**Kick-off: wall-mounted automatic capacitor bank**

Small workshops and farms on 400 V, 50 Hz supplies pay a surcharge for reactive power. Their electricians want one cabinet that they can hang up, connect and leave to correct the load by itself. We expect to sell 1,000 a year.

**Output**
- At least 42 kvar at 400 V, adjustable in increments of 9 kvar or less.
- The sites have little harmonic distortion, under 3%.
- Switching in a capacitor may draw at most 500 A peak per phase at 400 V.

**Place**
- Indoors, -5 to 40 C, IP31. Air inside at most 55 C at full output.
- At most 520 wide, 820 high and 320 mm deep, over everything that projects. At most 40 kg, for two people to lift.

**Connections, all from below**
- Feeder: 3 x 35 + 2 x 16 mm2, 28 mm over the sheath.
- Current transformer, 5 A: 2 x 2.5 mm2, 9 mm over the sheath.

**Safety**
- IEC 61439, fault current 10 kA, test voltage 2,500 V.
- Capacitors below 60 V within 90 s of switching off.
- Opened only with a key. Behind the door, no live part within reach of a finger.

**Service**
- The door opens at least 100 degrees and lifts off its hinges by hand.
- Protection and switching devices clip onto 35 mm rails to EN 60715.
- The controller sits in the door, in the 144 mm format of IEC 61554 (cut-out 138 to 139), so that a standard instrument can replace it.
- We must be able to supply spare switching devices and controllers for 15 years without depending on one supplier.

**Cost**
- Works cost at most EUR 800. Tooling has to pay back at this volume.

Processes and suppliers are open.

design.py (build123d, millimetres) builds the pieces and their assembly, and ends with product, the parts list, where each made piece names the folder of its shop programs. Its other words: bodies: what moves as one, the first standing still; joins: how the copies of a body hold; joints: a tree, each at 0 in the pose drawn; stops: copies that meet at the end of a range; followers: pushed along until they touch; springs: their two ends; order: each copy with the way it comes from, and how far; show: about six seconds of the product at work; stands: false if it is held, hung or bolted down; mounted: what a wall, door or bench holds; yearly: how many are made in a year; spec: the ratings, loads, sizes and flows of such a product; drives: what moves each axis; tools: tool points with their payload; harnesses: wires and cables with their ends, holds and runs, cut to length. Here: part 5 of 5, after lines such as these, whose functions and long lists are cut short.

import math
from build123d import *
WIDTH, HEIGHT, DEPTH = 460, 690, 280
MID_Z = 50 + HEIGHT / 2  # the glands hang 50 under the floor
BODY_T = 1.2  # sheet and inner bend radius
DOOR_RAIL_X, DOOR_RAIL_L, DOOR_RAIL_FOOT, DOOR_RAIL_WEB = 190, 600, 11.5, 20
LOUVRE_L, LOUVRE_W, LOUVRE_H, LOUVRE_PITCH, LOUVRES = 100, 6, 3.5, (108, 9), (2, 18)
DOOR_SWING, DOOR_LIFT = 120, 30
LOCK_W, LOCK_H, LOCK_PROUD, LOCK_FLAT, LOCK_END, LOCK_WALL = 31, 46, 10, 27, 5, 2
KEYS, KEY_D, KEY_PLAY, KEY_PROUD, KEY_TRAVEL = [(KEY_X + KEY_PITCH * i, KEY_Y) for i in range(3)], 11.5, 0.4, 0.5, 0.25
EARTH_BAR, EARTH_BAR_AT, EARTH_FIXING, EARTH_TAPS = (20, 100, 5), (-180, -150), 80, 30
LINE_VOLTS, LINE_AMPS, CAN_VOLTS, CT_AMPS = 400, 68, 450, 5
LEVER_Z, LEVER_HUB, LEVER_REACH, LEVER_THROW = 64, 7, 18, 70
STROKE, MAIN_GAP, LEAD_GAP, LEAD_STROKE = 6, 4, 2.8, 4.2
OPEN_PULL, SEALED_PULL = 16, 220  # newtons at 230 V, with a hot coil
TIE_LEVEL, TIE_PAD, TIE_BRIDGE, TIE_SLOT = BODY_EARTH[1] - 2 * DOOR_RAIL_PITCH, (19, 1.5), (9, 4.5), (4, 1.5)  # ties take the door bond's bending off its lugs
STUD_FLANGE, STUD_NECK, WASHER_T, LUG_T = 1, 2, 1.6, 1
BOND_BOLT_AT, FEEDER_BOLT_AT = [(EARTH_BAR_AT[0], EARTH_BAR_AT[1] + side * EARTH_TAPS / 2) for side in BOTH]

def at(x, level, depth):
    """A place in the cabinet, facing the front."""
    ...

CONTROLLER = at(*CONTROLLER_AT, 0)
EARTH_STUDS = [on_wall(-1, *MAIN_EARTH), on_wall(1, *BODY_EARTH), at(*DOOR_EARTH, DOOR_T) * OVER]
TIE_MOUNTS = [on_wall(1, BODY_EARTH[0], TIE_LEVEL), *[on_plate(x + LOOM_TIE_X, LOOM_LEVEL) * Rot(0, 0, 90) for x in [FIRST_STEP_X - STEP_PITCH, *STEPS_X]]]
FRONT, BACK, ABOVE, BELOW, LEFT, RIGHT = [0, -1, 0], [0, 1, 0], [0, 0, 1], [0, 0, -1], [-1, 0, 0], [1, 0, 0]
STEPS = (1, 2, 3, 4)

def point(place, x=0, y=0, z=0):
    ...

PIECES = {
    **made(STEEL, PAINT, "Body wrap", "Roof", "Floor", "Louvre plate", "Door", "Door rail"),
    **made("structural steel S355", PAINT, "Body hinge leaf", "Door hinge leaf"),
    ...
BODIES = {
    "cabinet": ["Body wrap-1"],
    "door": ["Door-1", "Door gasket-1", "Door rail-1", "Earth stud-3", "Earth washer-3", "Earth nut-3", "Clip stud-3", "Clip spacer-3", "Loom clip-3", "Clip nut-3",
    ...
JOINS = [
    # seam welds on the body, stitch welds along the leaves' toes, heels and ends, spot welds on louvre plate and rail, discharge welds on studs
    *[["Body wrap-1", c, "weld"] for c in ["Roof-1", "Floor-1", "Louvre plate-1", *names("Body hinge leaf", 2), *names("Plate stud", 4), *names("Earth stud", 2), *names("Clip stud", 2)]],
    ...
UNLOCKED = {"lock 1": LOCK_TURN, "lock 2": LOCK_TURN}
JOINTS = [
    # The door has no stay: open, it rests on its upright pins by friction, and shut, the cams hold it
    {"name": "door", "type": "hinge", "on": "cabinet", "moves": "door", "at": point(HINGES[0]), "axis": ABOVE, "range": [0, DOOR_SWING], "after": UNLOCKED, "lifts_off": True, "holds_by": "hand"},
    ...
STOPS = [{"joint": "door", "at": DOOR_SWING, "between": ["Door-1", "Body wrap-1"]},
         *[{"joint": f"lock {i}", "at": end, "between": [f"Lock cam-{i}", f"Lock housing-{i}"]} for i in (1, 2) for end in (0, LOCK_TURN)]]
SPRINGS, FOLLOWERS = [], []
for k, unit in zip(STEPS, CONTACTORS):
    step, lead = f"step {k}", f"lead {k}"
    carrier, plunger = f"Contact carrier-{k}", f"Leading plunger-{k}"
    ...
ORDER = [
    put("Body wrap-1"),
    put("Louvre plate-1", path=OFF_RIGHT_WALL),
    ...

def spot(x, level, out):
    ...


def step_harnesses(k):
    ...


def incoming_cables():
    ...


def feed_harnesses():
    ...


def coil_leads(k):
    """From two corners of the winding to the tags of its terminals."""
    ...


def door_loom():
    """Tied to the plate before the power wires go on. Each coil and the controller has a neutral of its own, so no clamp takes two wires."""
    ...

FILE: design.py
def earth_harness():
    def ring(i, out, stud):
        return {"on": f"Earth washer-{i}", "by": "ring M6", "at": point(EARTH_STUDS[i - 1], z=STUD_FLANGE + WASHER_T), "out": out, "row": stud}

    bar = {"on": "Earth bar-1", "by": "ring M6", "at": spot(*BOND_BOLT_AT, EARTH_BAR[2]), "out": LEFT, "row": FRONT}
    return {"name": "Earth", "after": "@door", "ends": {"bar": bar, "body": ring(1, BACK, RIGHT), "wall": ring(2, BELOW, LEFT), "door": ring(3, RIGHT, BACK)},
            "holds": {"mount": {"tie": "Tie mount-1", "at": point(TIE_MOUNTS[0], z=TIE_BRIDGE[1] + 2.5), "along": BELOW},
                      "rail": {"tie": "Door rail-1", "at": point(at(DOOR_RAIL_X - 3, TIE_LEVEL, DOOR_RAIL_WEB - 2)), "along": ABOVE}},
            "runs": [["bar", 83, "body"], ["wall", 41, "mount", 185, point(at(190, TIE_LEVEL - 60, 60)), "rail", 68, "door"]],
            "wires": [["PE", "bar.1", "body.1", "16 mm2 green-yellow"], ["PE", "wall.1", "door.1", "6 mm2 flex green-yellow"]]}


HARNESSES = [*incoming_cables(), *feed_harnesses(), door_loom(), earth_harness(), *[harness for k in STEPS for harness in (coil_leads(k), *step_harnesses(k))]]

product = {
    "name": "Wall-mounted automatic capacitor bank, 60 kvar",
    "yearly": 1000,
    "pieces": PIECES,
    "bodies": BODIES,
    "joins": JOINS,
    "joints": JOINTS,
    "stops": STOPS,
    "followers": FOLLOWERS,
    "springs": SPRINGS,
    "drives": [{"joint": f"step {k}", "by": [f"Coil-{k}", f"Armature-{k}"], "rated": OPEN_PULL, "peak": SEALED_PULL, "speed": 400, "brake": False} for k in STEPS],
    "order": ORDER,
    "harnesses": HARNESSES,
    "show": [
        {"move": {"key 1": KEY_TRAVEL}, "light": True, "seconds": 0.3},
        {"move": {"key 1": 0, **UNLOCKED}, "seconds": 0.7},
        {"move": {"door": DOOR_SWING - 5}, "seconds": 1.6},
        *[{"move": {f"step {k}": pull, f"lead {k}": lead}, "seconds": 0.3} for k in STEPS for pull, lead in ((LEAD_STROKE, LEAD_STROKE), (STROKE, 0))],
        {"move": {"main switch": LEVER_THROW, **{f"step {k}": 0 for k in STEPS}}, "seconds": 0.6},
        {"move": {f"breaker {k}": LEVER_THROW for k in STEPS}, "seconds": 0.6},
    ],
    "stands": False,
    "mounted": ["Body wrap-1"],
    "spec": {
        "size": [WIDTH + LOUVRE_H - BODY_T, DEPTH + LOCK_PROUD, MID_Z + HEIGHT / 2],
        "grams": 32000,
        "volts": LINE_VOLTS, "amps": LINE_AMPS, "hz": 50, "ka": 10, "watts_lost": 75, "cooling": "AN", "ip": "IP31",
        "mates": [["DIN rail-1", "DIN rail"], ["DIN rail-2", "DIN rail"], ["Contactor base-1", "DIN foot"], ["Distribution housing-1", "DIN foot"],
                  ["Door-1", "cutout 144"], ["Controller bezel-1", "meter 144", point(CONTROLLER), BACK], ["Gland plate-1", "gland hole M40"],
                  ["Gland plate-1", "gland hole M20"], ["Control fuse-1", "fuse 10x38"],
                  ["Earth stud-1", "stud M6", point(EARTH_STUDS[0], z=STUD_FLANGE + WASHER_T), RIGHT]],  # the lug seats on the washer over the stud's weld flange
        "swap": {"pull": FRONT, "grip": "Contactor housing-1", "release": "rail catch", "live": False, "tools": True},
    },
}
